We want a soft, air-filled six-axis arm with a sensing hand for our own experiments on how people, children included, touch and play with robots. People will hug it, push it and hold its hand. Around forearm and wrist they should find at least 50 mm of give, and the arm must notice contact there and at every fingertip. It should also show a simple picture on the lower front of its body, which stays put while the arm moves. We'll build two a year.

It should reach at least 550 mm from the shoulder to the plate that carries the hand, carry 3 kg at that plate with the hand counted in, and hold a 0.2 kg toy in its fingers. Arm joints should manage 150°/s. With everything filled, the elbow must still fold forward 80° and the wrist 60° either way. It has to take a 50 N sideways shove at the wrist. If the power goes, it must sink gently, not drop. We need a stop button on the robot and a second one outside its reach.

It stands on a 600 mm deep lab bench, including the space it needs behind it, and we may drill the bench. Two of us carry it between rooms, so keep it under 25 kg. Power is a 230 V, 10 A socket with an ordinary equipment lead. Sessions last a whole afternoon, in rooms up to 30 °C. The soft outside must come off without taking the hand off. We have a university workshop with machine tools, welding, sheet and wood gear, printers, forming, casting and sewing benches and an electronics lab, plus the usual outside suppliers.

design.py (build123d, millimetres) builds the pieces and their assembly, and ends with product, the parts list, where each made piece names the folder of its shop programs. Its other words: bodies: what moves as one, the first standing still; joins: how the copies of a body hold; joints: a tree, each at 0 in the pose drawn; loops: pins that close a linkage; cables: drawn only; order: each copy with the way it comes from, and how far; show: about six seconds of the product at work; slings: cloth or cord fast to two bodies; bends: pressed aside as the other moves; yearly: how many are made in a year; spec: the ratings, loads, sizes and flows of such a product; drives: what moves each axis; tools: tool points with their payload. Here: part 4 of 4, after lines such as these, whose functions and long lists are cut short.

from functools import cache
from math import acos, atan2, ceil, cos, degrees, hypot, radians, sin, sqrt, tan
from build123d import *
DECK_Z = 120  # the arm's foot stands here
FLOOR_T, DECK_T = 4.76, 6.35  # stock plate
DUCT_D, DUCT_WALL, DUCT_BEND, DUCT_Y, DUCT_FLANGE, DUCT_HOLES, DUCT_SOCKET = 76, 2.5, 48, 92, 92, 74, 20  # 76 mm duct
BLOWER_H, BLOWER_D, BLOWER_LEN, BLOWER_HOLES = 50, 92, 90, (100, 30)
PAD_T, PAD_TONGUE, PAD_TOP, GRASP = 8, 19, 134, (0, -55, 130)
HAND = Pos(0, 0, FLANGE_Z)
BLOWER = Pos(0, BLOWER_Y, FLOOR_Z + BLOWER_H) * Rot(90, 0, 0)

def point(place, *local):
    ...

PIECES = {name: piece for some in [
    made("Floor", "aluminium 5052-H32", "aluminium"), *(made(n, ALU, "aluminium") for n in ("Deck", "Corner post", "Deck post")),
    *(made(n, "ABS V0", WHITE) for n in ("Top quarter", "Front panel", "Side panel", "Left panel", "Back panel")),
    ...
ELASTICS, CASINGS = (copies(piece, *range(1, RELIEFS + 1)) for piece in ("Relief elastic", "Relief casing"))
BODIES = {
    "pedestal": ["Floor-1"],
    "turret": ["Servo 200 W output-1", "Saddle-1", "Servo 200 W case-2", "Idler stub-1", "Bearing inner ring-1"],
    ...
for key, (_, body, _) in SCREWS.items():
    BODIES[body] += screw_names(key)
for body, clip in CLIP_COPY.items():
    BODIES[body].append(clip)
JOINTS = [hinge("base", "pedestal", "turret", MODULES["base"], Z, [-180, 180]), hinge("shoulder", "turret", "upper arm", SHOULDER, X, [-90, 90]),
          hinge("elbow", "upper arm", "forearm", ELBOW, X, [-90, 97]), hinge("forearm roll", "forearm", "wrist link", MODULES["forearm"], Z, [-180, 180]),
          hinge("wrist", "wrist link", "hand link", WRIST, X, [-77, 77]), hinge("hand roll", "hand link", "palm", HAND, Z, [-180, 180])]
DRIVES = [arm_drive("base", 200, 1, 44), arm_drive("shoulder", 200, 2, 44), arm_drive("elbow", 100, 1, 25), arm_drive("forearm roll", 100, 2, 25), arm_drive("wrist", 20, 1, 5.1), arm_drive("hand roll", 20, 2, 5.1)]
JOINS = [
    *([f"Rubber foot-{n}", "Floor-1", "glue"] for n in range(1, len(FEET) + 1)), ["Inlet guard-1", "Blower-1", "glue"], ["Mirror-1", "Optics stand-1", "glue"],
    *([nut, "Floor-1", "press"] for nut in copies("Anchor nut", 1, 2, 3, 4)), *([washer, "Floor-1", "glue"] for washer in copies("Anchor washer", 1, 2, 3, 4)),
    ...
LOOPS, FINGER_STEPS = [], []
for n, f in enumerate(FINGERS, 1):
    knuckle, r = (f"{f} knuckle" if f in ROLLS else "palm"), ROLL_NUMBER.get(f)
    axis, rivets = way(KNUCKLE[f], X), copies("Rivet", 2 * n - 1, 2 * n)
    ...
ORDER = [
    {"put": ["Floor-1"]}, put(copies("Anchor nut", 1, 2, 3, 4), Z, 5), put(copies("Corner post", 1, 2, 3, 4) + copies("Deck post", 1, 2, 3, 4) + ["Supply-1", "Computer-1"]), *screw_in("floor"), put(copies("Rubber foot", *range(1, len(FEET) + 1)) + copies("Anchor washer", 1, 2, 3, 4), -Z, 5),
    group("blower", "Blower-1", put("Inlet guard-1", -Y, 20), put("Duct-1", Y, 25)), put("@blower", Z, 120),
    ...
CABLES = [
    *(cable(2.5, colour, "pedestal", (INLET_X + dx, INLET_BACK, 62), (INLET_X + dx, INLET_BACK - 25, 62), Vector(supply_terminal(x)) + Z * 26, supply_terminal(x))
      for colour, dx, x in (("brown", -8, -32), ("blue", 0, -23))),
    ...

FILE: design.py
product = {
    "name": "Soft-covered six-axis arm with a sensing hand",
    "yearly": 2,
    "pieces": PIECES, "bodies": BODIES, "joins": JOINS, "joints": JOINTS, "loops": LOOPS, "drives": DRIVES,
    "tools": [{"on": "Servo 20 W output-2", "at": point(HAND), "payload_kg": 3}, {"on": "Palm frame-1", "at": point(HAND, *GRASP), "payload_kg": 0.2}],
    "slings": [*([c, "pedestal", "forearm"] for c in ["Cover band-1", *ELASTICS, *CASINGS]), ["Cover dome-1", "forearm", "palm"], ["Dome closure-1", "forearm", "palm"]],
    # Bladders and cover are pressed aside by what meets them
    "bends": [*([soft, "Upper arm tube-1"] for soft in ("Large membrane-2", "Cover dome-1", "Cover skirt-1", "Skirt closure-1")), *(["Small membrane-2", hard] for hard in ("Board bracket-1", "Sensor board-1")),
              *(["Cover dome-1", hard] for hard in ("Thumb knuckle-1", "Finger servo case-4", "Phalanx-4"))],
    "cables": CABLES,
    "order": ORDER,
    "show": [
        {"move": {"base": -15, "index pitch": -10, "middle pitch": -42, "little pitch": -70, "thumb pitch": -45, "index roll": 25, "little roll": 25}, "seconds": 1.2},
        {"move": {"base": 0, "shoulder": 8, "elbow": 85, "wrist": 10, "forearm roll": 15}, "seconds": 1.6},
        {"move": {"index pitch": 45, "middle pitch": 20, "little pitch": -15, "thumb pitch": 10, "index roll": 0, "little roll": 0, "thumb roll": 10}, "seconds": 1},
        {"move": {"base": 25, "shoulder": -5, "elbow": 45, "wrist": -15, "forearm roll": -10, "hand roll": 35}, "seconds": 1.4},
        {"move": {j["name"]: 0 for j in JOINTS if "range" in j}, "seconds": 1.2},
    ],
    "spec": {"grams": 19500, "volts": 230, "watts": 1600,
             "flows": [{"of": "air", "bar": 0.002, "in": point(BLOWER, 0, 0, BLOWER_LEN / 2), "out": (0, DUCT_Y, DECK_Z - DECK_T), "bore": 15}]},
}
